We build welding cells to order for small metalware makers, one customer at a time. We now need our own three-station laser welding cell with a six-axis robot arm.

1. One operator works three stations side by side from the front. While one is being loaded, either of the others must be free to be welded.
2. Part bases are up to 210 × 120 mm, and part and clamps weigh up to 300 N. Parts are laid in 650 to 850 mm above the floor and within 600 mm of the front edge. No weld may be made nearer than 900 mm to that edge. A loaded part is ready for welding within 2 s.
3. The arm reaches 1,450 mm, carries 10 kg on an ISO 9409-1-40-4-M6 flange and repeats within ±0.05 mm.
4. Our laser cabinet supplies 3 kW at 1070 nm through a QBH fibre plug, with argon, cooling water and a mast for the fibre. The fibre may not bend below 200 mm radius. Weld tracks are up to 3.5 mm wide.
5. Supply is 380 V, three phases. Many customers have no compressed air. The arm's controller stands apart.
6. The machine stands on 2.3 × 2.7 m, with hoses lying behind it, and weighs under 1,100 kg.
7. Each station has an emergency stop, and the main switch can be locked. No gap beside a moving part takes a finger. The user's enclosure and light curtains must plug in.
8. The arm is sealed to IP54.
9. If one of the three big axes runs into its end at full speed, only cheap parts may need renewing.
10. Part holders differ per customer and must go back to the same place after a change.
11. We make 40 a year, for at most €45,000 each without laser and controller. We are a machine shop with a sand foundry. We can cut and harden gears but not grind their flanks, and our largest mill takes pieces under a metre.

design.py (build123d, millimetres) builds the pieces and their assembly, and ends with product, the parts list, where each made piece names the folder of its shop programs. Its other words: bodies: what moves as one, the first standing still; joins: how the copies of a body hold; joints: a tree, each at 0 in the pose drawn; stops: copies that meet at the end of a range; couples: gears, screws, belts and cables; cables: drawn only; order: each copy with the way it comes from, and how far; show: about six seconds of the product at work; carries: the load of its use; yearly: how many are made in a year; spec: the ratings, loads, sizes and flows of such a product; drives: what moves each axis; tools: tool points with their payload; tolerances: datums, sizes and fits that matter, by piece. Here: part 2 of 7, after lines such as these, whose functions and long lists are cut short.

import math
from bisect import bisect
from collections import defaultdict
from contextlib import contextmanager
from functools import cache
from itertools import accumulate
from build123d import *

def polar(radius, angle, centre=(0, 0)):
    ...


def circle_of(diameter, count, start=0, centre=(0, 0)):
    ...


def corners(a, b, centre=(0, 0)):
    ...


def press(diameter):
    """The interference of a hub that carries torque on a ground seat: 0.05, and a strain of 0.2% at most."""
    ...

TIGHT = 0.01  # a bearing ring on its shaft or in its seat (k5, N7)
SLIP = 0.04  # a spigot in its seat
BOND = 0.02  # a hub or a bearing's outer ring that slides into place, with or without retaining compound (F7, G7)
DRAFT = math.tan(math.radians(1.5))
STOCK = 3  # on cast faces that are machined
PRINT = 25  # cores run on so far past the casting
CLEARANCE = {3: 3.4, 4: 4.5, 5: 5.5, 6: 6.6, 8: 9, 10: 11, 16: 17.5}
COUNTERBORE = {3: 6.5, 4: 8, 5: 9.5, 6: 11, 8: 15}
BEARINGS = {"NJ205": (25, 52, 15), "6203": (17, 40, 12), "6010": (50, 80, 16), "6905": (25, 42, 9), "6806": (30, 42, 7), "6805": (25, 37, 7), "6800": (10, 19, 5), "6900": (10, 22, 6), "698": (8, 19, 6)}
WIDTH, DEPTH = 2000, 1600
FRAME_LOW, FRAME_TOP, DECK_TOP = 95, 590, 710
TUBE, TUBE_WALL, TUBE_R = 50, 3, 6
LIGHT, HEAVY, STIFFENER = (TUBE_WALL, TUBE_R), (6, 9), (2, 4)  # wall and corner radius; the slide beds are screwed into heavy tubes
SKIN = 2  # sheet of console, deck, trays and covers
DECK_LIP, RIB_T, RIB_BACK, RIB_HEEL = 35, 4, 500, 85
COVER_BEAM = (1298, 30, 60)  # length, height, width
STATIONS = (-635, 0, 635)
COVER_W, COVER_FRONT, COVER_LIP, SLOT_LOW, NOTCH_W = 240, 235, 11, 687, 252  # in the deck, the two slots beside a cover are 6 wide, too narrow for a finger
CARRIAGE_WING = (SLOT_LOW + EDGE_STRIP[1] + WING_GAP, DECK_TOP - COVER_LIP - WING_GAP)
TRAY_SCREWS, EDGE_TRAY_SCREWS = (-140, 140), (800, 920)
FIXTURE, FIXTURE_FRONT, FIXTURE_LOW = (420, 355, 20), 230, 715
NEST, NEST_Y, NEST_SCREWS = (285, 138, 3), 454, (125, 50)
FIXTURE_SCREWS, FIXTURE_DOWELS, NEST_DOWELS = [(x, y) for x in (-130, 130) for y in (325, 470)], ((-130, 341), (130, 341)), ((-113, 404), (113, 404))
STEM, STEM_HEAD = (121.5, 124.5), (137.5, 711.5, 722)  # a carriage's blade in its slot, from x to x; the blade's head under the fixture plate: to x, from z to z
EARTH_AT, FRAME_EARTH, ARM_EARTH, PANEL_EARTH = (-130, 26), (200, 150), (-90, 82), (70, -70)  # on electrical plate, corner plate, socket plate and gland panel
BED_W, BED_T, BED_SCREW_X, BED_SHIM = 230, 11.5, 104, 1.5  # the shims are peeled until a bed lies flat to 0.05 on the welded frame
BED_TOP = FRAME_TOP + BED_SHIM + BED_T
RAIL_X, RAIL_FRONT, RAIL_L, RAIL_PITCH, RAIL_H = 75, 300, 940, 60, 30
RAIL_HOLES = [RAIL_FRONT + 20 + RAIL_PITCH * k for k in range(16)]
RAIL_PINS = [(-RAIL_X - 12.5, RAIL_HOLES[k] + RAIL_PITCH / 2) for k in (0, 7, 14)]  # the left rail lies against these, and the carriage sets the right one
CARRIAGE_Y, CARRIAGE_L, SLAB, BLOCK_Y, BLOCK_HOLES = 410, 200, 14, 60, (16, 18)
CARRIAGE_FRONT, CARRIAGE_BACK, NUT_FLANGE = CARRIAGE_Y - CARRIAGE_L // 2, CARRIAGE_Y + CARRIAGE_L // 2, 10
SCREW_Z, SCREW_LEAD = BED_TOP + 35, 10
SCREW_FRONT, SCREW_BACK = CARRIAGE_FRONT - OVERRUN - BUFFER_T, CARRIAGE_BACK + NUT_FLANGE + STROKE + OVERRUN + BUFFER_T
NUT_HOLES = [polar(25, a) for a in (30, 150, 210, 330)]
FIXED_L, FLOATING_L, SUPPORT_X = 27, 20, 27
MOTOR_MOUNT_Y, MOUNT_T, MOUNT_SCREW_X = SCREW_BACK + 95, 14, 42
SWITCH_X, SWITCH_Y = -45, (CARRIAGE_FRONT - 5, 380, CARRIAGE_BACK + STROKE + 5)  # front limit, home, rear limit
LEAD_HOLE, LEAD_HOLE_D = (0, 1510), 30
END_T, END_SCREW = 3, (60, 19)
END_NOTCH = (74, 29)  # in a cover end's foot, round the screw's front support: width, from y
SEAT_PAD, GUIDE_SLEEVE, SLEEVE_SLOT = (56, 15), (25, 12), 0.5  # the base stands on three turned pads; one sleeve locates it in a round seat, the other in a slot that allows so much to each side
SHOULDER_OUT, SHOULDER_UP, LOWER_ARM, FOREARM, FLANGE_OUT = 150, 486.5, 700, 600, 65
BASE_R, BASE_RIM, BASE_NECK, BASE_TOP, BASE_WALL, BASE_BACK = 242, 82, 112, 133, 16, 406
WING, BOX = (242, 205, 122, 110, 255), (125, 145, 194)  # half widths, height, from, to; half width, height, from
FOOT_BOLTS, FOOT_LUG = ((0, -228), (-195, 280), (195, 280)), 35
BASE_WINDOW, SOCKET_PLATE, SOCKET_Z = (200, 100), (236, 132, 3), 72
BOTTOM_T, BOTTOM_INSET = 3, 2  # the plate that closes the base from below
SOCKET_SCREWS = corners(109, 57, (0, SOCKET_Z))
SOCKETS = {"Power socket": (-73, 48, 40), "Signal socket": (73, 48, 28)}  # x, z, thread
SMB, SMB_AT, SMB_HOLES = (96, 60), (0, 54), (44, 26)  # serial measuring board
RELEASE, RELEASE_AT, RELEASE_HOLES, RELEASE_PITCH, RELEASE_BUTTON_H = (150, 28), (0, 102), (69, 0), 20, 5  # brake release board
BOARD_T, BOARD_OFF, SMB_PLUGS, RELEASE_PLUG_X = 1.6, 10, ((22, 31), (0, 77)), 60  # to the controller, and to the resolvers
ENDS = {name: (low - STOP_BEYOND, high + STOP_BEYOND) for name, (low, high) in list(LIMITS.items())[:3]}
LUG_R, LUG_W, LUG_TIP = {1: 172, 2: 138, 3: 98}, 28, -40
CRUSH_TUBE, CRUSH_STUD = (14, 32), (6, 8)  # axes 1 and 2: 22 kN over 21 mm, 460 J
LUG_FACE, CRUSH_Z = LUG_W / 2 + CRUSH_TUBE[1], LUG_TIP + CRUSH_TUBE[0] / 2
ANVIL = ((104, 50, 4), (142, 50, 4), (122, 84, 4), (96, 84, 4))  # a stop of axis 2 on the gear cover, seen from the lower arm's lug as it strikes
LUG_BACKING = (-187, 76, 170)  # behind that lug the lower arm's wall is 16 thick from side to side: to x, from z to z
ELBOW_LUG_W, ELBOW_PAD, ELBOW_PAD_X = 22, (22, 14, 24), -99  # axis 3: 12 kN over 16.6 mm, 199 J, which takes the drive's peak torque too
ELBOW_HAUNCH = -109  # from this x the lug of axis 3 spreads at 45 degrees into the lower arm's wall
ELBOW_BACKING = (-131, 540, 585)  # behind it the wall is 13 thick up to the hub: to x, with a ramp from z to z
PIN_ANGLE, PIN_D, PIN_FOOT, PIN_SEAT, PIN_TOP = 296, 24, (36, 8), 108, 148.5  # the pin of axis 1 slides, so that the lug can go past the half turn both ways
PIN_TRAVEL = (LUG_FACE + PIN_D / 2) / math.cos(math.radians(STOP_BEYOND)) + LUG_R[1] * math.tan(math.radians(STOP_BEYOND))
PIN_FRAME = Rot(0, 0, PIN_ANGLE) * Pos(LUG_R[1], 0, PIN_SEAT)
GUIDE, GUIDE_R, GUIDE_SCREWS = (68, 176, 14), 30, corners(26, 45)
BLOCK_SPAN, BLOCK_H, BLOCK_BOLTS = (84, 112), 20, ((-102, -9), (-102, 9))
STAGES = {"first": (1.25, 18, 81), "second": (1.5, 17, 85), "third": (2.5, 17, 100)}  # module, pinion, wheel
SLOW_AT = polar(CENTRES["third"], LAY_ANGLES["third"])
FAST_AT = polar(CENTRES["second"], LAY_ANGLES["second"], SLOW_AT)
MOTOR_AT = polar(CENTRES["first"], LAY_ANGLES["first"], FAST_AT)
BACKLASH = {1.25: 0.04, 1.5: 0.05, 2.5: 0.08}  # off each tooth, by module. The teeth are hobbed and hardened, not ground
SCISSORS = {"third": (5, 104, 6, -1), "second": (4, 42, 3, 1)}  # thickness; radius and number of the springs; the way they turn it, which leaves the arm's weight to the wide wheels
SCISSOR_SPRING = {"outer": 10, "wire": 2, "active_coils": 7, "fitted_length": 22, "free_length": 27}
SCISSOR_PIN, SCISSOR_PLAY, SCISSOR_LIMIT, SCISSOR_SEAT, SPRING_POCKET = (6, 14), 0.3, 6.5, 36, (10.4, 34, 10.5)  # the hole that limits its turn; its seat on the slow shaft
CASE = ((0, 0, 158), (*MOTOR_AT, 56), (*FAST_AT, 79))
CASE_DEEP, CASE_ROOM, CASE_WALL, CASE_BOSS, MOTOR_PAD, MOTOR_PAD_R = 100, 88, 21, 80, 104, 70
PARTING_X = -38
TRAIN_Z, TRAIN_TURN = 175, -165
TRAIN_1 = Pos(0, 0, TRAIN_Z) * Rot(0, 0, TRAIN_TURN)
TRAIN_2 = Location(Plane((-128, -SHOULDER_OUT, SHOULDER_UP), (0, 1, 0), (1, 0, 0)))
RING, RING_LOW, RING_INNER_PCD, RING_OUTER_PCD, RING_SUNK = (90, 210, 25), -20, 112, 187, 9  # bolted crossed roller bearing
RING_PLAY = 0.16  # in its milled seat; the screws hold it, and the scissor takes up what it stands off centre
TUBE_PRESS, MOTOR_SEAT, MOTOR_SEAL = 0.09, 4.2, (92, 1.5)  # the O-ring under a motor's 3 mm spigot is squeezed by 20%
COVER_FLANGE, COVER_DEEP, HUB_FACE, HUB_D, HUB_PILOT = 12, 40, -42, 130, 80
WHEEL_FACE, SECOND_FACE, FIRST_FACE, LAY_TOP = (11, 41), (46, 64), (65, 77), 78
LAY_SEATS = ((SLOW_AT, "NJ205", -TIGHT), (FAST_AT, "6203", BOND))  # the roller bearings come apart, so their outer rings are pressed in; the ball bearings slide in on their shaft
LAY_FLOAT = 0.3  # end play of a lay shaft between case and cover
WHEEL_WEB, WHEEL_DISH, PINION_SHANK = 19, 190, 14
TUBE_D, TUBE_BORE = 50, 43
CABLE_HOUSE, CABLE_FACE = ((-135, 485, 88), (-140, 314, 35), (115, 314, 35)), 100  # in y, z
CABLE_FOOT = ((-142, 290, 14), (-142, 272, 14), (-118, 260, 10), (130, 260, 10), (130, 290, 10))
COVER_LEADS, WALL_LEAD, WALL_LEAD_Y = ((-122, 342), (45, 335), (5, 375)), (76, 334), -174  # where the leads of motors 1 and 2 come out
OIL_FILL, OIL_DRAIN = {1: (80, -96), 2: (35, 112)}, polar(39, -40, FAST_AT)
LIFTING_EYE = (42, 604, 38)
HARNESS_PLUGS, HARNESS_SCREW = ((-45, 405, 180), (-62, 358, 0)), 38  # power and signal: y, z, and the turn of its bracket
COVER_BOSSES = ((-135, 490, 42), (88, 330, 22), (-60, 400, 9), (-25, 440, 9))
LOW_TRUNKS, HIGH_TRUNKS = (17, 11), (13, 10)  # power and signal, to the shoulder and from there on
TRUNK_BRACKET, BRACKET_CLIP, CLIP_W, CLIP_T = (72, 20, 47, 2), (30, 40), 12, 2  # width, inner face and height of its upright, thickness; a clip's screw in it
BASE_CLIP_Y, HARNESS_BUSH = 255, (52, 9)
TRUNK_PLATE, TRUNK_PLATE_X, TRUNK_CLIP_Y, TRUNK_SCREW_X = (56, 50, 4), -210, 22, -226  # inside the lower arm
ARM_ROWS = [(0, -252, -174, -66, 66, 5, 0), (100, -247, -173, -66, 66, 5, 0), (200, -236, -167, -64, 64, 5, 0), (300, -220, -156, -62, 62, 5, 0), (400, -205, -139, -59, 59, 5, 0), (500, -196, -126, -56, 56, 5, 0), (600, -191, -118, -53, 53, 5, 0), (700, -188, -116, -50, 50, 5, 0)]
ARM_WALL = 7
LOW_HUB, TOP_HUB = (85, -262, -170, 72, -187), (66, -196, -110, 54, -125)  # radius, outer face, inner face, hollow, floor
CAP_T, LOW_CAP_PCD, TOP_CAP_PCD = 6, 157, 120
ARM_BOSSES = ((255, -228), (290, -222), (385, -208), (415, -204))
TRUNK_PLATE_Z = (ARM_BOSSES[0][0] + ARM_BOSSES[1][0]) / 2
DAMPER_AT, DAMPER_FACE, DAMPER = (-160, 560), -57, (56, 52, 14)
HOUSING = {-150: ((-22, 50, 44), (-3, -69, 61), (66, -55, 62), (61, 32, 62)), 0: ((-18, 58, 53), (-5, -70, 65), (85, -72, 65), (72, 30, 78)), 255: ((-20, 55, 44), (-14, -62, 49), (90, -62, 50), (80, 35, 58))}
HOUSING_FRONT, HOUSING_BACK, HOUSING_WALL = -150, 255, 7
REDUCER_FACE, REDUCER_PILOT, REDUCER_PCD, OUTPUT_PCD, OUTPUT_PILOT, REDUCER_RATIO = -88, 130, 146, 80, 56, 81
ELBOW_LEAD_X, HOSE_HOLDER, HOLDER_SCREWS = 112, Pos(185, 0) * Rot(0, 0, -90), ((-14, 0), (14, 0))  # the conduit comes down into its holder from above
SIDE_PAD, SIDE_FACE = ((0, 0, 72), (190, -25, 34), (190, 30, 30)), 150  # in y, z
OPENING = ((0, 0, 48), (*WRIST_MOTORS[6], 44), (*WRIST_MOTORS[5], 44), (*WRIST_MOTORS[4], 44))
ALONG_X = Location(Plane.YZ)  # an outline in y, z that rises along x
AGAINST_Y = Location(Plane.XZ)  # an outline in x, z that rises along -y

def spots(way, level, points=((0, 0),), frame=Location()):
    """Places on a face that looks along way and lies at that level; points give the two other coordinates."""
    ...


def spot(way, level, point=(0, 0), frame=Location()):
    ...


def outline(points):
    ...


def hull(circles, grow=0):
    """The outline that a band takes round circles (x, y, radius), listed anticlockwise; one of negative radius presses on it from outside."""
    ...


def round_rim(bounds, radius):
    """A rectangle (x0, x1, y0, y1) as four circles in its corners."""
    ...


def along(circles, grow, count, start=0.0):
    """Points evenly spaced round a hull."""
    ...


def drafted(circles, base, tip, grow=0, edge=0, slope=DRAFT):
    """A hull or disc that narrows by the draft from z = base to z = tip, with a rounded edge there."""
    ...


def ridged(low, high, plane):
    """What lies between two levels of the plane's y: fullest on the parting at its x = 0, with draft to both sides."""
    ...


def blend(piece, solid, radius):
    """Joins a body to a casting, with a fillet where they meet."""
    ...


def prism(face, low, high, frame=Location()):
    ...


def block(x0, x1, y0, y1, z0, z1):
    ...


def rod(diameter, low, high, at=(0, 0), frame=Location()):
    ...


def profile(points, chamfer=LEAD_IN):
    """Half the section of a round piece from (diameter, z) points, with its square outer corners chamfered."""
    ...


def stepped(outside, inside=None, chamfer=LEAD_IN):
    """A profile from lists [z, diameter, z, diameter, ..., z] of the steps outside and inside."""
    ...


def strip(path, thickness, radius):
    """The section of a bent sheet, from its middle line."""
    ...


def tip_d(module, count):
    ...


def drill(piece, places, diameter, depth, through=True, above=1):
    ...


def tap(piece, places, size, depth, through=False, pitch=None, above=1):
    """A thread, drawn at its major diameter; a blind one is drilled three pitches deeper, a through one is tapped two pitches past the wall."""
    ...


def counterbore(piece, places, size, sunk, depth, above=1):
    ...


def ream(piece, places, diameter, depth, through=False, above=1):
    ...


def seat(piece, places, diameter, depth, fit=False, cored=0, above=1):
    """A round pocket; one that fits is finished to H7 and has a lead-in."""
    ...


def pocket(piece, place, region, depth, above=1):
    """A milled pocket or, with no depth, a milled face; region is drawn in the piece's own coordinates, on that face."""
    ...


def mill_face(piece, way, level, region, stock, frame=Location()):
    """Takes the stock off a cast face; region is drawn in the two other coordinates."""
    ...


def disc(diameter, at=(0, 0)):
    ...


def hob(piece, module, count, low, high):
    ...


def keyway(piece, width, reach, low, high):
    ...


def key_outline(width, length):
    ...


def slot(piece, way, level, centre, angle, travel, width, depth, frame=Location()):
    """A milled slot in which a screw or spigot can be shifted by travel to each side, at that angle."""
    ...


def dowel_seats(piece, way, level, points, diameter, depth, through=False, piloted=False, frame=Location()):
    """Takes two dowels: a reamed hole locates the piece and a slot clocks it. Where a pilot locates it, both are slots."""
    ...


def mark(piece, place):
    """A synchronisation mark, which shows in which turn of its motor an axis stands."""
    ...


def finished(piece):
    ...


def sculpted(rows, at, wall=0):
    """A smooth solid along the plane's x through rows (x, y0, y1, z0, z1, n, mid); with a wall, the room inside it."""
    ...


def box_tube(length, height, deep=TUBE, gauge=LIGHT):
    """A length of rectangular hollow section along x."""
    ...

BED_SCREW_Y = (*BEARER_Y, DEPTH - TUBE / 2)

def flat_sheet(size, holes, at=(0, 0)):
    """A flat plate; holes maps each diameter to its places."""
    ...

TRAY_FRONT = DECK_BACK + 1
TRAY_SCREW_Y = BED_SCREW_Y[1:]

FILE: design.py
def tray(path, screws, level=FRAME_TOP):
    """A floor between the covers, whose upturned edges are their side walls; or, at the deck's height, the lid over it."""
    with BuildPart() as sheet:
        add(prism(strip(path, SKIN, SKIN), -DEPTH, -TRAY_FRONT, AGAINST_Y))
        add([rod(6, level - 1, level + 3, (x, y)) for x in screws for y in TRAY_SCREW_Y], mode=Mode.SUBTRACT)
    return finished(sheet)


@cache
def make_tray():
    x, z = (STATIONS[2] - COVER_W + SKIN) / 2, FRAME_TOP + SKIN / 2
    return tray([(-x, SLOT_LOW), (-x, z), (x, z), (x, SLOT_LOW)], TRAY_SCREWS)


def edge_tray(side):
    x, z = side * (STATIONS[2] + (COVER_W - SKIN) / 2), FRAME_TOP + SKIN / 2
    return tray([(x, SLOT_LOW), (x, z), (side * WIDTH / 2, z)], [side * x for x in EDGE_TRAY_SCREWS])


@cache
def make_left_tray():
    return edge_tray(-1)


@cache
def make_right_tray():
    return edge_tray(1)


LID_LOW, LID_TOP, LID_EDGE = DECK_TOP - DECK_LIP, DECK_TOP - SKIN / 2, (NOTCH_W + SKIN) / 2
LID_POST = DECK_TOP - FRAME_TOP - 2 * SKIN


@cache
def make_tray_lid():
    """Carries the deck on over a tray, with the same slots, so that no finger gets under a fixture plate."""
    x = STATIONS[2] / 2 - LID_EDGE
    return tray([(-x, LID_LOW), (-x, LID_TOP), (x, LID_TOP), (x, LID_LOW)], TRAY_SCREWS, DECK_TOP - SKIN)


def edge_lid(side):
    """Its outer edge closes the bench's side."""
    edge, out = side * (STATIONS[2] + LID_EDGE), side * (WIDTH - SKIN) / 2
    return tray([(edge, LID_LOW), (edge, LID_TOP), (out, LID_TOP), (out, FRAME_TOP + SKIN + 1)], [side * x for x in EDGE_TRAY_SCREWS], DECK_TOP - SKIN)


@cache
def make_left_lid():
    return edge_lid(-1)


@cache
def make_right_lid():
    return edge_lid(1)


COVER_SCREWS = [(side * END_SCREW[0], y) for side in (-1, 1) for y in (COVER_FRONT + END_SCREW[1], DEPTH - END_SCREW[1])]


@cache
def make_slide_cover():
    x, top = (COVER_W - SKIN) / 2, DECK_TOP - SKIN / 2
    with BuildPart() as cover:
        add(prism(strip([(-x, DECK_TOP - COVER_LIP), (-x, top), (x, top), (x, DECK_TOP - COVER_LIP)], SKIN, SKIN), -DEPTH, -COVER_FRONT, AGAINST_Y))
        add([rod(5, top - 2, top + 2, point) for point in COVER_SCREWS], mode=Mode.SUBTRACT)
    return finished(cover)


@cache
def make_cover_beam():
    """Bonded under a slide cover, which it keeps from sagging onto the carriage."""
    with BuildPart() as beam:
        box_tube(*COVER_BEAM, STIFFENER)
    return finished(beam)


@cache
def make_cover_end():
    """Closes a cover's end and carries it; its outer face lies on y = 0."""
    t, top = END_T / 2, DECK_TOP - SKIN
    with BuildPart() as end:
        add(prism(strip([(36, BED_TOP + t), (t, BED_TOP + t), (t, top - t), (30, top - t)], END_T, END_T), -BED_W / 2, BED_W / 2, ALONG_X))
        add([block(side * 85, side * BED_W, -1, 41, top - 14, top + 1) for side in (-1, 1)], mode=Mode.SUBTRACT)
        add(block(-END_NOTCH[0] / 2, END_NOTCH[0] / 2, END_NOTCH[1], 41, BED_TOP - 1, BED_TOP + 5), mode=Mode.SUBTRACT)
        add([rod(7, BED_TOP - 1, BED_TOP + 5, (side * BED_SCREW_X, TUBE / 2)) for side in (-1, 1)], mode=Mode.SUBTRACT)
        tap(end, spots("+Z", top, [(side * END_SCREW[0], END_SCREW[1]) for side in (-1, 1)]), 4, END_T, through=True)
    return finished(end)


# ================================================================ bench: slides
RAIL_SCREWS = [(side * RAIL_X, y) for side in (-1, 1) for y in RAIL_HOLES]
SUPPORT_SCREWS = [(side * SUPPORT_X, y) for side in (-1, 1) for y in (SCREW_FRONT - FLOATING_L / 2, SCREW_BACK + FIXED_L / 2)]
MOUNT_SCREWS = [(side * MOUNT_SCREW_X, MOTOR_MOUNT_Y - MOUNT_T / 2) for side in (-1, 1)]
BLOCKS = corners(RAIL_X, BLOCK_Y, (0, CARRIAGE_Y))
BLOCK_SCREWS = [point for centre in BLOCKS for point in corners(*BLOCK_HOLES, centre)]
SMALL_MOTOR_HOLES = circle_of(70, 4, 45)  # 60 square flange, 50 pilot


@cache
def make_slide_bed():
    with BuildPart() as bed:
        add(flat_sheet((BED_W, DEPTH - COVER_FRONT, BED_T), {LEAD_HOLE_D: [LEAD_HOLE]}, (0, (DEPTH + COVER_FRONT) / 2)))
        drill(bed, spots("+Z", BED_T, [(side * BED_SCREW_X, y) for side in (-1, 1) for y in BED_SCREW_Y]), CLEARANCE[6], BED_T)
        tap(bed, spots("+Z", BED_T, RAIL_SCREWS), 5, BED_T, through=True)
        ream(bed, spots("+Z", BED_T, RAIL_PINS), 5 - TIGHT, BED_T, through=True)
        tap(bed, spots("+Z", BED_T, SUPPORT_SCREWS + MOUNT_SCREWS), 6, BED_T, through=True)
        tap(bed, spots("+Z", BED_T, [(SWITCH_X, y) for y in SWITCH_Y]), 12, BED_T, through=True, pitch=1)
    return finished(bed)


@cache
def make_carriage():
    """Runs under the cover; its wings pass out under the cover's lips, and two blades rise through the slots to the fixture plate."""
    low, wing = BED_TOP + RAIL_H, CARRIAGE_WING
    out, under, top = STEM_HEAD
    half = [(35, SCREW_Z - 25), (35, low), (112, low), (112, wing[0]), (out, wing[0]), (out, top), (STEM[0], top), (STEM[0], wing[1]), (101, wing[1]), (101, low + SLAB), (35, low + SLAB), (35, SCREW_Z + 25)]
    back = CARRIAGE_BACK
    with BuildPart() as carriage:
        with BuildSketch(Plane.XZ.offset(-back)):
            Polygon(*half, *[(-x, z) for x, z in half[::-1]], align=None)
        extrude(amount=CARRIAGE_L)
        drill(carriage, spots("-Z", low, BLOCK_SCREWS), CLEARANCE[5], SLAB)
        for side in (-1, 1):
            pocket(carriage, spot("-Z", wing[0]), Pos(side * (STEM[1] + 12), CARRIAGE_Y, wing[0]) * hull(round_rim((-12, 12, -CARRIAGE_L / 2 - 14, CARRIAGE_L / 2 + 14), 10)), under - wing[0])
        tap(carriage, spots("+Z", top, FIXTURE_SCREWS), 6, top - under, through=True)
        ream(carriage, spots("+Z", top, FIXTURE_DOWELS), 6 - TIGHT, top - under, through=True)
        drill(carriage, spots("+Y", back, [(0, SCREW_Z)]), 26, CARRIAGE_L)
        seat(carriage, spots("+Y", back, [(0, SCREW_Z)]), 39, 39, fit=True, cored=24)
        tap(carriage, spots("+Y", back, NUT_HOLES, Pos(0, 0, SCREW_Z)), 5, 13)
    return finished(carriage)


@cache
def make_slide_motor_mount():
    with BuildPart() as mount:
        with BuildSketch(Plane.XZ) as front:
            with Locations((0, BED_TOP - SCREW_Z)):
                Rectangle(66, SCREW_Z - BED_TOP + 33, align=(Align.CENTER, Align.MIN))
                Rectangle(2 * MOUNT_SCREW_X + 18, 14, align=(Align.CENTER, Align.MIN))
            fillet(front.vertices().filter_by(lambda v: abs(v.X) < MOUNT_SCREW_X and v.Y < 0), 3.2)
        extrude(amount=MOUNT_T)
        seat(mount, spots("+Y", 0), 50, MOUNT_T + 1, fit=True)
        tap(mount, spots("+Y", 0, SMALL_MOTOR_HOLES), 5, MOUNT_T, through=True)
        drill(mount, spots("-Z", BED_TOP - SCREW_Z, [(side * MOUNT_SCREW_X, -MOUNT_T / 2) for side in (-1, 1)]), CLEARANCE[6], 14)
    return finished(mount)


NEST_HOLES = corners(*NEST_SCREWS, (0, NEST_Y))


@cache
def make_fixture_plate():
    with BuildPart() as plate:
        with BuildSketch():
            with Locations((0, FIXTURE_FRONT + FIXTURE[1] / 2)):
                RectangleRounded(*FIXTURE[:2], 3)
        extrude(amount=FIXTURE[2])
        sunk = STEM_HEAD[2] - FIXTURE_LOW
        for side in (-1, 1):
            pocket(plate, spot("-Z", 0), Pos(side * (STEM[0] + STEM_HEAD[0]) / 2, CARRIAGE_Y) * hull(round_rim((-9, 9, -CARRIAGE_L / 2 - 6, CARRIAGE_L / 2 + 6), 7.5)), sunk)
        counterbore(plate, spots("+Z", FIXTURE[2], FIXTURE_SCREWS), 6, 6.5, FIXTURE[2] - sunk)
        dowel_seats(plate, "+Z", FIXTURE[2], FIXTURE_DOWELS, 6, FIXTURE[2] - sunk, through=True)
        tap(plate, spots("+Z", FIXTURE[2], NEST_HOLES), 6, FIXTURE[2] - sunk, through=True)
        ream(plate, spots("+Z", FIXTURE[2], NEST_DOWELS), 5 - TIGHT, 12 - NEST[2])
    return finished(plate)


@cache
def make_nest():
    with BuildPart() as nest:
        add(flat_sheet(NEST, {CLEARANCE[6]: NEST_HOLES}, (0, NEST_Y)))
        dowel_seats(nest, "+Z", NEST[2], NEST_DOWELS, 5, NEST[2], through=True)
    return finished(nest)


# ================================================================ the arm: base
CASE_SCREWS = along(CASE, -11.7, 16, 0.6)
CASE_DOWELS = along(CASE, -11.7, 2, 0.133)
CABLE_SCREWS = along(CABLE_HOUSE, -11, 7, 0.4)
SIDE_SCREWS = along(SIDE_PAD, -8.5, 6, 0.25)
RING_SCREWS, HUB_SCREWS, HUB_DOWELS = circle_of(RING_OUTER_PCD, 12, 15), circle_of(RING_INNER_PCD, 12), circle_of(RING_INNER_PCD, 2, 15)
BIG_MOTOR_PCD = 115  # IEC flange, 95 pilot
BIG_MOTOR_HOLES = circle_of(BIG_MOTOR_PCD, 4, 45)
MID_WALL = BASE_WALL / 2
BOTTOM_SCREWS = [(side * x, y) for side in (-1, 1) for x, y in (*circle_of(2 * (BASE_R - MID_WALL), 12, -75)[:4], (WING[0] - MID_WALL, 165), (150, WING[4] - MID_WALL), (BOX[0] - MID_WALL, 320), (60, BASE_BACK - MID_WALL))]


def guide_outline(grow):
    return [(x, y, r + grow) for x, y, r in round_rim((-GUIDE[0] / 2, GUIDE[0] / 2, -GUIDE[1] / 2, GUIDE[1] / 2), GUIDE_R)]


def clip_eye(diameter):
    """Where a trunk lies in its clip: beside the screw, and over the face."""
    return diameter / 2 + CLIP_T + 5, diameter / 2 + CLIP_T


BASE_CLIPS = [(x - clip_eye(d)[0], BASE_CLIP_Y) for x, d in zip((SOCKETS["Power socket"][0], SMB_PLUGS[1][0]), LOW_TRUNKS)]


def base_wing(wall, low):
    wide, narrow, high, front, back = WING
    rims = [(low, (-wide + wall, wide - wall, front + wall, back - wall)), (45, (-wide + wall + 2, wide - wall - 2, front + wall + 2, back - wall - 2)), (high - wall, (-narrow + wall, narrow - wall, front + wall + 22, back - wall - 4))]
    wing = Solid.make_loft([Pos(0, 0, z) * hull(round_rim(bounds, 28 - wall)).outer_wire() for z, bounds in rims], ruled=True)
    return wing.fillet(8, wing.faces().sort_by(Axis.Z)[-1].edges())


@cache
def base_outside():
    with BuildPart() as base:
        with BuildSketch(Plane.XZ) as drum:
            Polygon((0, -STOCK), (BASE_R, -STOCK), (BASE_R - 3, BASE_RIM), (BASE_NECK + 8, 108), (BASE_NECK, 116), (BASE_NECK - 1, BASE_TOP + STOCK), (0, BASE_TOP + STOCK), align=None)
            fillet(drum.vertices().filter_by(lambda v: abs(v.Y - BASE_RIM) < 0.1), 12)
        revolve(axis=Axis.Z)
        add(base_wing(0, -STOCK))
        blend(base, drafted(round_rim((-BOX[0], BOX[0], BOX[2], BASE_BACK + 6), 12), -STOCK, BOX[1], edge=6, slope=0.02), 8)  # connector box
        add(PIN_FRAME * drafted(guide_outline(2), -24, 2))
        add(drafted([(*FOOT_BOLTS[0], 25)], 130, FOOT_LUG), mode=Mode.SUBTRACT)  # recess for the front bolt
        for x, y in FOOT_BOLTS:
            add(drafted(((x, y, 31), (x * 0.97, y * 0.85, 34)), -STOCK, FOOT_LUG + 2, edge=4))
    return base.part


@cache
def base_room():
    wall = BASE_WALL
    with BuildPart() as room:
        revolve(profile([(0, -PRINT), (2 * (BASE_R - wall), -PRINT), (2 * (BASE_R - wall - 3), BASE_RIM - wall), (2 * (BASE_NECK - 12), 92), (150, BASE_TOP - 20), (48, BASE_TOP - 20), (46, BASE_TOP + PRINT), (0, BASE_TOP + PRINT)], 0), Axis.Z)
        add(base_wing(wall, -PRINT))
        add(drafted(round_rim((wall - BOX[0], BOX[0] - wall, BOX[2] + wall, BASE_BACK - wall), 10), -PRINT, BOX[1] - wall, edge=6))
        add(prism(hull(round_rim((-BASE_WINDOW[0] / 2, BASE_WINDOW[0] / 2, SOCKET_Z - BASE_WINDOW[1] / 2, SOCKET_Z + BASE_WINDOW[1] / 2), 12)), -BASE_BACK - PRINT, 30 - BASE_BACK, AGAINST_Y))
        add(drafted([(*FOOT_BOLTS[0], 42)], 120, -PRINT - 1), mode=Mode.SUBTRACT)
    return room.part

@cache
def make_base():
    with BuildPart() as base:
        add(base_outside())
        add(base_room(), mode=Mode.SUBTRACT)
        mill_face(base, "-Z", 0, hull(round_rim((-BASE_R - 5, BASE_R + 5, -BASE_R - 25, BASE_BACK + 12), 20)), 7)
        seat(base, spots("-Z", BASE_TOP - 20), 132, 3, cored=40, above=3)
        mill_face(base, "+Z", BASE_TOP, disc(2 * BASE_NECK + 8), STOCK + 1)
        seat(base, spots("+Z", BASE_TOP), HUB_PILOT, 6, fit=True, cored=40)
        seat(base, spots("+Z", BASE_TOP - 6), HARNESS_BUSH[0], 12, cored=40)
        drill(base, spots("+Z", BASE_TOP, HUB_SCREWS), CLEARANCE[8], 17)
        seat(base, spots("+Z", FOOT_LUG + 2, FOOT_BOLTS), 36, 2)
        drill(base, spots("+Z", FOOT_LUG, FOOT_BOLTS), CLEARANCE[16], FOOT_LUG)
        seat(base, spots("-Z", 0, FOOT_BOLTS[1:2]), GUIDE_SLEEVE[0], GUIDE_SLEEVE[1] / 2 + 1, fit=True)
        slot(base, "-Z", 0, FOOT_BOLTS[2], 0, SLEEVE_SLOT, GUIDE_SLEEVE[0], GUIDE_SLEEVE[1] / 2 + 1)
        tap(base, spots("-Z", 0, BOTTOM_SCREWS), 5, 10)
        dowel_seats(base, "+Z", BASE_TOP, HUB_DOWELS, 8, 10, piloted=True)
        mill_face(base, "+Z", 0, hull(guide_outline(4)), 3, PIN_FRAME)
        pocket(base, PIN_FRAME, PIN_FRAME * key_outline(PIN_FOOT[0] + 1, PIN_FOOT[0] + 1 + 2 * PIN_TRAVEL), PIN_FOOT[1] + 0.1)
        tap(base, spots("+Z", 0, GUIDE_SCREWS, PIN_FRAME), 8, 15)
        mark(base, spot("+Y", BASE_NECK - 0.5, (0, BASE_TOP - 6), Rot(0, 0, TRAIN_TURN)))
        mill_face(base, "+Y", BASE_BACK, hull(round_rim((-BOX[0] - 5, BOX[0] + 5, -5, BOX[1] + 5), 10)), 7)
        tap(base, spots("+Y", BASE_BACK, SOCKET_SCREWS), 5, 10)
    return finished(base)


@cache
def make_bottom_plate():
    """Closes the base on liquid gasket, clear of the three seat pads, and carries the first clips of the trunks."""
    wide, _, _, front, back = WING
    with BuildPart() as plate:
        with BuildSketch():
            Circle(BASE_R - BOTTOM_INSET)
            add(hull(round_rim((-wide, wide, front, back), 28), -BOTTOM_INSET))
            add(hull(round_rim((-BOX[0], BOX[0], BOX[2], BASE_BACK), 12), -BOTTOM_INSET))
            for diameter, points in ((SEAT_PAD[0] + 2, FOOT_BOLTS), (CLEARANCE[5], BOTTOM_SCREWS)):
                with Locations(*points):
                    Circle(diameter / 2, mode=Mode.SUBTRACT)
        extrude(amount=BOTTOM_T, dir=(0, 0, -1))
        tap(plate, spots("+Z", 0, BASE_CLIPS), 4, BOTTOM_T, through=True)
    return finished(plate)


@cache
def make_stop_pin():
    with BuildPart() as pin:
        revolve(stepped([-PIN_FOOT[1] - 0.1, PIN_FOOT[0], -0.1, PIN_D, PIN_TOP - PIN_SEAT]), Axis.Z)
    return finished(pin)


@cache
def make_stop_guide():
    """Holds down the foot of the stop pin; the ends of its slot are the stops of axis 1."""
    with BuildPart() as guide:
        with BuildSketch():
            RectangleRounded(*GUIDE[:2], GUIDE_R)
        extrude(amount=GUIDE[2])
        pocket(guide, spot("+Z", GUIDE[2]), Pos(0, 0, GUIDE[2]) * key_outline(PIN_D + 0.2, PIN_D + 2 * PIN_TRAVEL), GUIDE[2] + 0.5)
        drill(guide, spots("+Z", GUIDE[2], GUIDE_SCREWS), CLEARANCE[8], GUIDE[2])
    return finished(guide)


@cache
def make_socket_plate():
    with BuildPart() as plate:
        with BuildSketch():
            with Locations((0, SOCKET_Z)):
                RectangleRounded(*SOCKET_PLATE[:2], 6)
            with Locations(*SOCKET_SCREWS):
                Circle(CLEARANCE[5] / 2, mode=Mode.SUBTRACT)
            for x, z, thread in SOCKETS.values():
                with Locations((x, z)):
                    Circle(thread / 2 + 0.15, mode=Mode.SUBTRACT)
            with Locations(*BOARD_POSTS):
                Circle(CLEARANCE[3] / 2, mode=Mode.SUBTRACT)
            with Locations(*RELEASE_BUTTONS):
                Circle(4, mode=Mode.SUBTRACT)
            with Locations(ARM_EARTH):
                Circle(CLEARANCE[6] / 2, mode=Mode.SUBTRACT)
        extrude(amount=SOCKET_PLATE[2])
    return finished(plate)


SMB_POSTS = corners(*SMB_HOLES, SMB_AT)
RELEASE_POSTS = [(side * RELEASE_HOLES[0], RELEASE_AT[1]) for side in (-1, 0, 1)]
BOARD_POSTS = SMB_POSTS + RELEASE_POSTS
RELEASE_BUTTONS = [(RELEASE_PITCH * (k - 2.5), RELEASE_AT[1]) for k in range(6)]


def bare_board(size, holes):
    with BuildPart() as board:
        with BuildSketch():
            Rectangle(*size)
            with Locations(*holes):
                Circle(1.6, mode=Mode.SUBTRACT)
        extrude(amount=BOARD_T)
    return finished(board)


@cache
def make_measuring_board():
    return bare_board(SMB, corners(*SMB_HOLES))


@cache
def make_brake_release_board():
    return bare_board(RELEASE, [(x, 0) for x, _ in RELEASE_POSTS])


# ================================================================ the arm: gear case of axes 1 and 2
TURNED_MOTOR = polar(math.hypot(*MOTOR_AT), math.degrees(math.atan2(*MOTOR_AT[::-1])) + TRAIN_TURN)
TURRET_TAIL = (PARTING_X, 281, 41)
TURRET = ((0, 0, CASE[0][2]), (*TURNED_MOTOR, MOTOR_PAD_R), TURRET_TAIL, (0, 0, CASE[0][2]), (PARTING_X, -60, 100))  # the case of axis 1, in plan
TURRET_PAD = ((*TURNED_MOTOR, MOTOR_PAD_R - 1), (*TURRET_TAIL[:2], 39), (PARTING_X, 214, 39))
TURRET_FRAME = Pos(0, 0, TRAIN_Z)


@cache
def gear_case_outside():
    parting = PARTING_X - TRAIN_2.position.X
    across = Plane((PARTING_X, 0, 0), (1, 0, 0), (0, -1, 0))
    eye = LIFTING_EYE, (-70, 590, 50), (-20, 500, 40)
    with BuildPart() as case:
        add(TURRET_FRAME * drafted(TURRET, -8, CASE_DEEP + 1.5, edge=10, slope=1e-4).intersect(ridged(-6, CASE_DEEP + 1, across))[0])
        add(TURRET_FRAME * prism(hull(TURRET_PAD), 50, 120).intersect(ridged(0, MOTOR_PAD + 5, across))[0])
        add([TRAIN_2 * drafted(CASE, parting, -STOCK), TRAIN_2 * drafted(CASE, parting, CASE_DEEP, edge=9)])
        pad = [(*MOTOR_AT, MOTOR_PAD_R)]
        blend(case, TRAIN_2 * (drafted(pad, parting, 40, edge=8) + drafted(pad, parting, MOTOR_PAD + STOCK)), 8)
        blend(case, ALONG_X * drafted(eye, PARTING_X, PARTING_X - 24, edge=5), 8)
        add([ALONG_X * drafted(CABLE_HOUSE, PARTING_X, CABLE_FACE + STOCK, 3), ALONG_X * drafted(CABLE_FOOT, PARTING_X, CABLE_FACE - 12)])
        add(ALONG_X * drafted([(*LIFTING_EYE[:2], 19)], PARTING_X - 25, PARTING_X + 1), mode=Mode.SUBTRACT)
    return case.part


def train_room():
    with BuildPart() as room:
        add(drafted(CASE, -PRINT, CASE_ROOM, 1 - CASE_WALL, edge=6, slope=0.018))
        for centre, radius in ((SLOW_AT, 36), (FAST_AT, 29), ((0, 0), 36), *((hole, 11) for hole in circle_of(BIG_MOTOR_PCD, 4, 45, MOTOR_AT))):
            add(drafted([(*centre, radius)], CASE_ROOM + 1, CASE_BOSS), mode=Mode.SUBTRACT)
    return room.part


@cache
def gear_case_rooms():
    """The oil rooms of axis 1 and axis 2, and the room for the harness."""
    above_wheel = block(-200, -20, -200, -108, TRAIN_Z + 50, 300)
    harness = ALONG_X * drafted(CABLE_HOUSE, CABLE_FACE + PRINT, PARTING_X + 10, -18, slope=0.018)
    return TRAIN_1 * train_room() - above_wheel, TRAIN_2 * train_room(), harness


@cache
def make_gear_case():
    with BuildPart() as case:
        add(gear_case_outside())
        add(gear_case_rooms(), mode=Mode.SUBTRACT)
        back = Rot(0, 0, -TRAIN_TURN)
        for n, train, land, pad in ((1, TRAIN_1, back * hull(TURRET, 2), back * hull(TURRET_PAD, 2)), (2, TRAIN_2, hull(CASE, 1), disc(2 * MOTOR_PAD_R + 4, MOTOR_AT))):
            mill_face(case, "-Z", 0, land - hull(CASE, -CASE_WALL - 8), 7, train)
            tap(case, spots("-Z", 0, CASE_SCREWS, train), 8, 18)
            dowel_seats(case, "-Z", 0, CASE_DOWELS[::-1], 8, 12, frame=train)
            for centre, size, play in LAY_SEATS:
                bearing_seat(case, spot("-Z", CASE_BOSS, centre, train), size, LAY_TOP + BEARINGS[size][2] - CASE_BOSS, play)
            seat(case, spots("-Z", CASE_BOSS - 1, frame=train), TUBE_D + 10, 2)
            seat(case, spots("-Z", CASE_BOSS + 1, frame=train), TUBE_D, 17, fit=True)
            drill(case, spots("-Z", CASE_BOSS + 18, frame=train), TUBE_BORE + 1, 29 if n == 1 else 10)
            mill_face(case, "+Z", MOTOR_PAD, pad, 6, train)
            seat(case, spots("+Z", CASE_DEEP - 2, [OIL_FILL[n]], train), 22, 0, above=4)
            tap(case, spots("+Z", CASE_DEEP - 2, [OIL_FILL[n]], train), 12, CASE_DEEP - CASE_ROOM, through=True, pitch=1.5)
            seat(case, spots("+Z", MOTOR_PAD, [MOTOR_AT], train), 95, MOTOR_SEAT, fit=True)
            drill(case, spots("+Z", MOTOR_PAD - MOTOR_SEAT, [MOTOR_AT], train), 36, MOTOR_PAD - MOTOR_SEAT - CASE_BOSS)
            tap(case, spots("+Z", MOTOR_PAD, BIG_MOTOR_HOLES, train * Pos(MOTOR_AT)), 8, 16)
        mill_face(case, "+X", CABLE_FACE, hull(CABLE_HOUSE) - hull(CABLE_HOUSE, -30), STOCK + 1)
        tap(case, spots("+X", CABLE_FACE, CABLE_SCREWS), 6, 14)
        seat(case, spots("-Y", WALL_LEAD_Y, [WALL_LEAD]), 22, 0, above=12)
        drill(case, spots("-Y", WALL_LEAD_Y, [WALL_LEAD]), SLEEVE_D, 20)
    return finished(case)


def bearing_seat(piece, place, size, depth, play=-TIGHT):
    """A seat for the outer ring, and a relief under it that clears the inner ring."""
    bore, outside, _ = BEARINGS[size]
    seat(piece, [place], outside + play, depth, fit=True)
    seat(piece, [place * Pos(0, 0, -depth)], outside - round((outside - bore) / 4), 1.5)


PIN_LUG = Rot(0, 0, PIN_ANGLE - 180 - TRAIN_TURN)
PIN_LUG_FACES = [PIN_LUG * Location(Plane((LUG_R[1], side * (LUG_W - CRUSH_TUBE[0] * DRAFT) / 2, CRUSH_Z), (1, 0, 0), (0, side, -DRAFT))) for side in (-1, 1)]


@cache
def gear_cover_outside():
    with BuildPart() as cover:
        add(drafted(CASE, STOCK, -COVER_FLANGE, -2.4, edge=3))
        blend(cover, drafted([(0, 0, 132)], 1 - COVER_FLANGE, -COVER_DEEP, edge=8, slope=0.55), 6)
        blend(cover, drafted(((*SLOW_AT, 44), (*FAST_AT, 58)), 1 - COVER_FLANGE, -24, edge=3, slope=0.25), 3)
        foot = 4 - COVER_FLANGE
        lean = (foot - CRUSH_Z - CRUSH_TUBE[0] / 2) * DRAFT
        add(PIN_LUG * drafted(round_rim((110, LUG_R[1] + 15, -LUG_W / 2, LUG_W / 2), 3), foot, LUG_TIP, lean))  # strikes the pin of axis 1, and runs into the dome as a rib
        for end, side in zip(ENDS["axis 2"], (-1, 1)):
            add(Rot(0, 0, 90 + end) * drafted([(x, side * y, r) for x, y, r in ANVIL[::side]], foot, LUG_TIP, lean))
    return cover.part


@cache
def gear_cover_room():
    return Solid.revolve(profile([(0, PRINT), (RING[1] - 5, PRINT), (RING[1] - 7, RING_LOW + STOCK), (150, RING_LOW + STOCK), (148, -COVER_DEEP - PRINT), (0, -COVER_DEEP - PRINT)], 0), 360, Axis.Z)


@cache
def make_gear_cover():
    with BuildPart() as cover:
        add(gear_cover_outside())
        add(gear_cover_room(), mode=Mode.SUBTRACT)
        mill_face(cover, "+Z", 0, hull(CASE, 2), STOCK + 1)
        seat(cover, spots("+Z", 0), RING[1] + RING_PLAY, -RING_LOW, fit=True, cored=140)
        counterbore(cover, spots("-Z", -COVER_DEEP, RING_SCREWS), 8, RING_SUNK, COVER_DEEP + RING_LOW)
        for centre, size, play in LAY_SEATS:
            bearing_seat(cover, spot("+Z", 0, centre), size, BEARINGS[size][2] + LAY_FLOAT, play)
        drill(cover, spots("+Z", 0, CASE_SCREWS), CLEARANCE[8], COVER_FLANGE + 3)
        ream(cover, spots("+Z", 0, CASE_DOWELS), 8, COVER_FLANGE, through=True)
        tap(cover, spots("+Z", 0, [OIL_DRAIN]), 12, 24, through=True, pitch=1.5)
        seat(cover, spots("-Z", 1 - COVER_DEEP), 160, 11, fit=True, cored=140, above=2)
        seat(cover, spots("-Z", 12 - COVER_DEEP), 156, COVER_DEEP + RING_LOW - 11, cored=140)
        seat(cover, spots("-Z", -22, [OIL_DRAIN]), 22, 0, above=4)
        seat(cover, spots("-Z", -COVER_FLANGE, CASE_SCREWS), COUNTERBORE[8], 2, above=4)
        tap(cover, PIN_LUG_FACES, CRUSH_STUD[0], CRUSH_STUD[1] + 2)
        mark(cover, spot("-Z", -COVER_DEEP, (0, -92)))  # of axis 2
        mark(cover, Location(Plane((0, 121, -31), z_dir=(0, 1, -0.55))))  # of axis 1
    return finished(cover)


@cache
def make_output_hub():
    with BuildPart() as hub:
        revolve(stepped([HUB_FACE - 5, HUB_PILOT - SLIP, HUB_FACE, HUB_D, RING_LOW, RING[0] + TIGHT, RING_LOW + 8], [HUB_FACE - 5, 50, RING_LOW + 8]), Axis.Z)
        drill(hub, spots("-Z", HUB_FACE, HUB_SCREWS), CLEARANCE[8], RING_LOW - HUB_FACE)
        ream(hub, spots("-Z", HUB_FACE, HUB_DOWELS), 8 - TIGHT, 11)
    return finished(hub)


def scissor_turn(stage):
    """How far the springs have turned a scissor wheel on its wide wheel: by the backlash of the stage."""
    module, _, count = STAGES[stage]
    return SCISSORS[stage][3] * math.degrees(2 * BACKLASH[module] / (module * count / 2))


def scissor_pins(stage, z):
    """The places of the pins, each with its spring along +y; the last has no spring, and stands in the limit hole."""
    _, radius, count, way = SCISSORS[stage]
    return [Rot(0, 0, 360 * k / count) * Pos(radius, 0, z) * Rot(0, 0, 180 * (way > 0)) for k in (*range(count), 0.5)]


def spring_pockets(wheel, stage, low):
    """Each ends in a cross cut, which leaves the spring a flat seat, and is long enough to take it unloaded."""
    width, length, depth = SPRING_POCKET
    end, r = SCISSOR_PIN[0] / 2 + SCISSOR_SPRING["fitted_length"], width / 2
    region = (hull(((0, end - r - 1, r), (0, end - length + r, r))) + hull(((-r, end - 3.1, 3.1), (r, end - 3.1, 3.1)))).faces()[0]
    *springs, limit = scissor_pins(stage, low)
    for at in springs:
        pocket(wheel, spot("-Z", low), at * region, depth)
    drill(wheel, [spot("-Z", 0, frame=limit)], SCISSOR_LIMIT, depth, through=False)


def scissor(stage, top, bore, collar=()):
    """It is put on with the springs slack, turned until they press, and held there by its last pin. Its teeth are deburred to a lead-in."""
    (module, _, count), low = STAGES[stage], top - SCISSORS[stage][0]
    steps = [*collar, low, tip_d(module, count), top]
    with BuildPart() as wheel:
        revolve(stepped(steps, [steps[0], bore, top]), Axis.Z)
        drill(wheel, [Rot(0, 0, -scissor_turn(stage)) * at for at in scissor_pins(stage, top)], SCISSOR_PIN[0], top - low)
        hob(wheel, module, count, low - 1, top + 1)
    return finished(wheel)


@cache
def make_main_scissor():
    """Its collar runs over the main bearing's inner ring, which keeps it on."""
    return scissor("third", WHEEL_FACE[0], HUB_D, (RING_LOW + RING[2] + SCISSOR_PLAY, HUB_D + 14))


@cache
def make_second_scissor():
    return scissor("second", SECOND_FACE[0], SCISSOR_SEAT)


@cache
def make_scissor_spring():
    outer, length = SCISSOR_SPRING["outer"], SCISSOR_SPRING["fitted_length"]
    with BuildPart() as spring:
        revolve(stepped([0, outer, length], [0, outer - 2 * SCISSOR_SPRING["wire"], length], 0), Axis.Z)
    return finished(spring)


@cache
def make_main_wheel():
    module, _, count = STAGES["third"]
    face, (low, high), tip = RING_LOW + RING[2], WHEEL_FACE, tip_d(module, count)
    web, boss = face + WHEEL_WEB, HUB_D - SLIP
    with BuildPart() as wheel:
        revolve(profile([(54, face - 6), (RING[0] - SLIP, face - 6), (RING[0] - SLIP, face), (boss, face), (boss, low), (tip, low), (tip, high), (WHEEL_DISH, high), (WHEEL_DISH, web), (68, web), (68, web - 8), (54, web - 8)]), Axis.Z)
        drill(wheel, spots("+Z", web, HUB_SCREWS), CLEARANCE[8], WHEEL_WEB)
        spring_pockets(wheel, "third", low)
        hob(wheel, module, count, low - 1, high + 1)
    return finished(wheel)


def lay_wheel(stage, face, bore, key, hub):
    module, _, count = STAGES[stage]
    with BuildPart() as wheel:
        revolve(stepped([face[0], tip_d(module, count), face[1], *hub], [face[0], bore, (hub or face)[-1]]), Axis.Z)
        keyway(wheel, key, bore / 2 + key * 0.4, face[0], (hub or face)[-1])
        if stage in SCISSORS:
            spring_pockets(wheel, stage, face[0])
        hob(wheel, module, count, face[0] - 1, face[1] + 1)
    return finished(wheel)


@cache
def make_second_wheel():
    return lay_wheel("second", SECOND_FACE, 30, 8, [])


@cache
def make_first_wheel():
    return lay_wheel("first", FIRST_FACE, 20, 6, [24.5, LAY_TOP])


SLOW_KEY, FAST_KEY = (8, 7, 14, 15, sum(SECOND_FACE) / 2), (6, 6, 10, 10, (FIRST_FACE[0] + LAY_TOP) / 2)  # DIN 6885: width, height, length; shaft radius, z
PINION_KEY = (5, 5, 16, PINION_SHANK / 2, MOTOR_PAD)
SLOW_PINION_LOW, FAST_PINION_LOW = WHEEL_FACE[0] - SCISSORS["third"][0] - 2, SECOND_FACE[0] - SCISSORS["second"][0] - 1
SLOW_PINION_TOP = SECOND_FACE[0] - SCISSORS["second"][0] - SCISSOR_PLAY  # its teeth keep the second scissor on


def key_seat(piece, width, height, length, radius, z):
    pocket(piece, spot("+X", radius), ALONG_X * Pos(0, z, radius) * key_outline(width, length), height * 0.65)


@cache
def make_slow_shaft():
    module, count, _ = STAGES["third"]
    with BuildPart() as shaft:
        revolve(stepped([-15, 25 + TIGHT, 0, 31, SLOW_PINION_LOW, tip_d(module, count), SLOW_PINION_TOP, SCISSOR_SEAT - SLIP, SECOND_FACE[0], 30 + press(30), SECOND_FACE[1], 29, LAY_TOP, 25 + TIGHT, LAY_TOP + 15]), Axis.Z)
        key_seat(shaft, *SLOW_KEY)
        hob(shaft, module, count, SLOW_PINION_LOW - 1, SLOW_PINION_TOP + 1)
    return finished(shaft)


@cache
def make_fast_shaft():
    module, count, _ = STAGES["second"]
    with BuildPart() as shaft:
        revolve(stepped([-12, 17 + TIGHT, 0, 20.5, FAST_PINION_LOW, tip_d(module, count), FIRST_FACE[0], 20 + press(20), LAY_TOP, 17 + TIGHT, LAY_TOP + 12]), Axis.Z)
        key_seat(shaft, *FAST_KEY)
        hob(shaft, module, count, FAST_PINION_LOW - 1, FIRST_FACE[0] + 1)
    return finished(shaft)


@cache
def make_motor_pinion():
    module, count, _ = STAGES["first"]
    with BuildPart() as pinion:
        revolve(stepped([FIRST_FACE[0] - 1, tip_d(module, count), FIRST_FACE[1] + 2, 17, MOTOR_PAD - 12, PINION_SHANK - BOND, MOTOR_PAD + 12]), Axis.Z)
        key_seat(pinion, *PINION_KEY)
        hob(pinion, module, count, FIRST_FACE[0] - 2, FIRST_FACE[1] + 3)
    return finished(pinion)


@cache
def make_cable_tube():
    with BuildPart() as tube:
        revolve(stepped([6, TUBE_D, CASE_BOSS - 5, TUBE_D + 6, CASE_BOSS + 1, TUBE_D + TUBE_PRESS, CASE_BOSS + 17], [6, TUBE_BORE + 1, CASE_BOSS + 17]), Axis.Z)
    return finished(tube)


SLEEVE_D = 14


def cover_plate(circles, grow, screws, plugs, bosses, leads=(), holder=()):
    """A lid with raised bosses, sunk screws, and on its inside two threads for each harness plug."""
    with BuildPart() as cover:
        add(prism(hull(circles, grow), 0, 9))
        add([rod(2 * r, 9, 13, (y, z)) for y, z, r in bosses])
        if leads:
            drill(cover, spots("+Z", 9, leads), SLEEVE_D, 9)
        if holder:
            tap(cover, spots("+Z", 9, holder, HOSE_HOLDER), 6, 9, through=True)
        counterbore(cover, spots("+Z", 9, screws), 6, 2, 9)
        tap(cover, spots("-Z", 0, [(y + side * HARNESS_SCREW, z) for y, z, _ in plugs for side in (-1, 1)]), 4, 5.5)
    return finished(cover)


@cache
def make_cable_cover():
    return cover_plate(CABLE_HOUSE, -3.5, CABLE_SCREWS, HARNESS_PLUGS, COVER_BOSSES, COVER_LEADS)


@cache
def make_trunk_bracket():
    """Lies under a harness plug; the clips on its upright take the trunks' twist and weight before they reach the contacts."""
    (width, side, high, t), (x, z) = TRUNK_BRACKET, BRACKET_CLIP
    with BuildPart() as bracket:
        add(prism(strip([(-18, t / 2), (side + t / 2, t / 2), (side + t / 2, high)], t, t), -width / 2, width / 2, ALONG_X))
        add(block(-HARNESS_SCREW - 6, HARNESS_SCREW + 6, -12, 12, 0, t))
        for way in (-1, 1):
            add([rod(CLEARANCE[4], -1, t + 1, (way * HARNESS_SCREW, 0)), rod(5.4, -side - t - 1, 1 - side, (way * x, z), AGAINST_Y)], mode=Mode.SUBTRACT)
    return finished(bracket)


# ================================================================ the arm: lower arm
ARM_PLANE = Plane((0, 0, 0), (0, 0, 1), (0, 1, 0))
HUBS = ((LOW_HUB, 0), (TOP_HUB, LOWER_ARM))
ARM_LUGS = ((TRAIN_2.position.X + CRUSH_Z, LUG_R[2], -176, LUG_W), (ELBOW_PAD_X, LOWER_ARM - LUG_R[3], -123, ELBOW_LUG_W))  # x and z of their crush elements, x of their roots, width
LUG_ENDS = [[spot(way, side * width / 2, (x, z)) for way, side in (("+Y", 1), ("-Y", -1))] for x, z, _, width in ARM_LUGS]


def stop_lug(x, z, root, width):
    """Its two halves, each with draft from the parting."""
    return [AGAINST_Y * drafted(round_rim((root, x + 6.5, z - 12, z + 13), 2), 0, side * width / 2) for side in (-1, 1)]


@cache
def lower_arm_outside():
    with BuildPart() as arm:
        add(sculpted(ARM_ROWS, ARM_PLANE))
        for (radius, outer, inner, _, _), z in HUBS:
            blend(arm, rod(2 * radius, outer - 6, inner + 6, (0, z), ALONG_X).intersect(ridged(outer - 4, inner + 4, Plane((0, 0, 0), (0, 1, 0), (0, 0, -1))))[0], 20)
        for z, x in ARM_BOSSES:  # for hose brackets
            add(ALONG_X * drafted([(0, z, 11)], x + 5, x - 9, edge=5, slope=0.15))
        x, z = DAMPER_AT
        blend(arm, AGAINST_Y * drafted(round_rim((x - 30, x + 30, z - 29, z + 29), 8), 25, 2 - DAMPER_FACE), 6)
        add(stop_lug(*ARM_LUGS[0]))
        x, z, root, width = ARM_LUGS[1]
        foot = width / 2 + ELBOW_HAUNCH - root
        flank = [(0, width / 2), (ELBOW_HAUNCH, width / 2), (root, foot)]
        haunched = prism(outline(flank + [(u, -v) for u, v in flank[::-1]]), 0, LOWER_ARM)
        add([half & haunched for half in stop_lug(x, z, root, 2 * foot)])
    return arm.part


@cache
def lower_arm_room():
    with BuildPart() as room:
        add(sculpted(ARM_ROWS, ARM_PLANE, ARM_WALL))
        x, low, high = LUG_BACKING
        add(prism(outline([(x, low - 20), (-160, low - 20), (-160, high + 54), (x, high)]), -70, 70, AGAINST_Y), mode=Mode.SUBTRACT)
        x, low, high = ELBOW_BACKING
        add(prism(outline([(x, high), (TOP_HUB[2], low), (TOP_HUB[2], LOWER_ARM), (x, LOWER_ARM)]), -70, 70, AGAINST_Y), mode=Mode.SUBTRACT)
        add(prism(hull(round_rim((TRUNK_PLATE_X - 18, TRUNK_PLATE_X, TRUNK_PLATE_Z - 29, TRUNK_PLATE_Z + 29), 4)), -12, 12, AGAINST_Y), mode=Mode.SUBTRACT)  # pad for the trunk plate
        for (_, outer, inner, hollow, floor), z in HUBS:
            add(rod(2 * hollow + 8, floor - STOCK, inner + 1, (0, z), ALONG_X), mode=Mode.SUBTRACT)
            add(rod(2 * hollow, outer - PRINT, floor - STOCK, (0, z), ALONG_X))
            add(rod(44, floor - 10, inner + PRINT, (0, z), ALONG_X))
    return room.part

@cache
def make_lower_arm():
    with BuildPart() as arm:
        add(lower_arm_outside())
        add(lower_arm_room(), mode=Mode.SUBTRACT)
        for ((radius, outer, inner, hollow, floor), z), pilot, bolts, cap, size in zip(HUBS, (HUB_PILOT, OUTPUT_PILOT), (HUB_SCREWS, circle_of(OUTPUT_PCD, 8)), (LOW_CAP_PCD, TOP_CAP_PCD), (5, 4)):
            hub = Pos(0, 0, z)
            mill_face(arm, "+X", inner, disc(2 * radius + 4), 5, hub)
            seat(arm, spots("+X", inner, frame=hub), pilot, 6, fit=True, cored=40)
            seat(arm, spots("+X", inner - 6, frame=hub), HARNESS_BUSH[0], inner - floor - 5, cored=40)
            drill(arm, spots("+X", inner, bolts, hub), CLEARANCE[8], inner - floor)
            mill_face(arm, "-X", outer, disc(2 * radius + 4), 5, hub)
            seat(arm, spots("-X", floor - STOCK, frame=hub), 2 * hollow - 4, STOCK, cored=40)
            tap(arm, spots("-X", outer, circle_of(cap, 4, 0), hub * Rot(45, 0, 0)), size, 9)
            mark(arm, spot("+Z" if z else "-Z", z + radius if z else -radius, (inner - 4, 0)))
        dowel_seats(arm, "+X", LOW_HUB[2], HUB_DOWELS, 8, 10, piloted=True)
        tap(arm, LUG_ENDS[0], CRUSH_STUD[0], CRUSH_STUD[1] + 2)
        for z, x in ARM_BOSSES[:2]:
            counterbore(arm, spots("-X", x - 9, [(0, z)]), 5, TRUNK_SCREW_X - x + 9, TRUNK_PLATE_X - x + 9)
        x, z = DAMPER_AT
        mill_face(arm, "-Y", DAMPER_FACE, hull(round_rim((x - 34, x + 34, z - 33, z + 33), 10)), 3)
        tap(arm, spots("-Y", DAMPER_FACE, [DAMPER_AT]), 6, 10, through=True)
    return finished(arm)


TRUNK_PLATE_SCREWS = [(0, z - TRUNK_PLATE_Z) for z, _ in ARM_BOSSES[:2]]


@cache
def make_trunk_plate():
    """Clipped to both trunks before they are drawn into the lower arm, and then screwed fast from outside; it parts the twist of axis 2 from that of axis 3."""
    thickness = TRUNK_PLATE[2]
    with BuildPart() as plate:
        add(flat_sheet(TRUNK_PLATE, {}))
        tap(plate, spots("+Z", thickness, TRUNK_PLATE_SCREWS), 5, thickness, through=True)
        tap(plate, spots("+Z", thickness, [(side * TRUNK_CLIP_Y, 0) for side in (-1, 1)]), 4, thickness, through=True)
    return finished(plate)


def hub_cap(hub, pcd, size):
    radius, hollow = hub[0], hub[3]
    with BuildPart() as cap:
        revolve(profile([(0, 0), (2 * radius - 1, 0), (2 * radius - 1, 3), (2 * hollow, 3), (2 * hollow - 16, CAP_T + 2), (0, CAP_T + 2)]), Axis.Z)
        drill(cap, spots("+Z", 3, circle_of(pcd, 4, 45)), CLEARANCE[size], 3)
    return finished(cap)


@cache
def make_shoulder_cap():
    return hub_cap(LOW_HUB, LOW_CAP_PCD, 5)


@cache
def make_elbow_cap():
    return hub_cap(TOP_HUB, TOP_CAP_PCD, 4)


@cache
def make_damper_plate():
    with BuildPart() as plate:
        with BuildSketch():
            RectangleRounded(DAMPER[0] + 3, DAMPER[1] + 5, 6)
            Circle(CLEARANCE[6] / 2, mode=Mode.SUBTRACT)
        extrude(amount=SKIN)
    return finished(plate)


# ================================================================ the arm: housing of axes 3 to 6
ACROSS_Y = Plane((0, 0, 0), (0, 1, 0), (0, 0, -1))  # parting at y = 0, levels along x
REAR_BOX, REAR_DOME = round_rim((-63, 137, -86, 27), 16), ((-2, 62, 26), (-10, 20, 30), (78, 20, 30), (60, 58, 26))
REAR_WINDOW = round_rim((-56, 4, -72, 20), 12)


def housing_body(grow, front, back):
    levels = {HOUSING_FRONT: front, 0: 0, HOUSING_BACK: back}
    return Solid.make_loft([AGAINST_Y * Pos(0, 0, -levels[y]) * hull(circles, grow).outer_wire() for y, circles in HOUSING.items()], ruled=True)


@cache
def arm_housing_outside():
    with BuildPart() as housing:
        add(housing_body(0, HOUSING_FRONT - STOCK, HOUSING_BACK + STOCK))
        blend(housing, (rod(172, REDUCER_FACE - 6, -30, frame=ALONG_X) + block(REDUCER_FACE - 6, -40, -BLOCK_SPAN[1] - 2, 0, -33, 33).intersect(ridged(-35, 35, Plane((0, 0, 0), (0, 1, 0), (1, 0, 0))))[0]).intersect(ridged(REDUCER_FACE - 4.5, 0, ACROSS_Y))[0], 6)
        blend(housing, prism(hull(SIDE_PAD), 100, SIDE_FACE + 8, ALONG_X).intersect(ridged(0, SIDE_FACE + 6, ACROSS_Y))[0], 6)
    return housing.part


@cache
def arm_housing_room():
    with BuildPart() as room:
        add(housing_body(-HOUSING_WALL, HOUSING_FRONT + 16, HOUSING_BACK - 12))
        fillet([edge for end in (0, -1) for edge in room.faces().sort_by(Axis.Y)[end].edges()], 4)
        add(rod(REDUCER_PILOT - 6, REDUCER_FACE - PRINT, -40, frame=ALONG_X))
        add(prism(hull(SIDE_PAD, -17), 100, SIDE_FACE + PRINT, ALONG_X))
        add(prism(hull(OPENING), 100, PRINT - HOUSING_FRONT, AGAINST_Y))
        add(prism(hull(REAR_WINDOW), -HOUSING_BACK - PRINT, -200, AGAINST_Y))
    return room.part
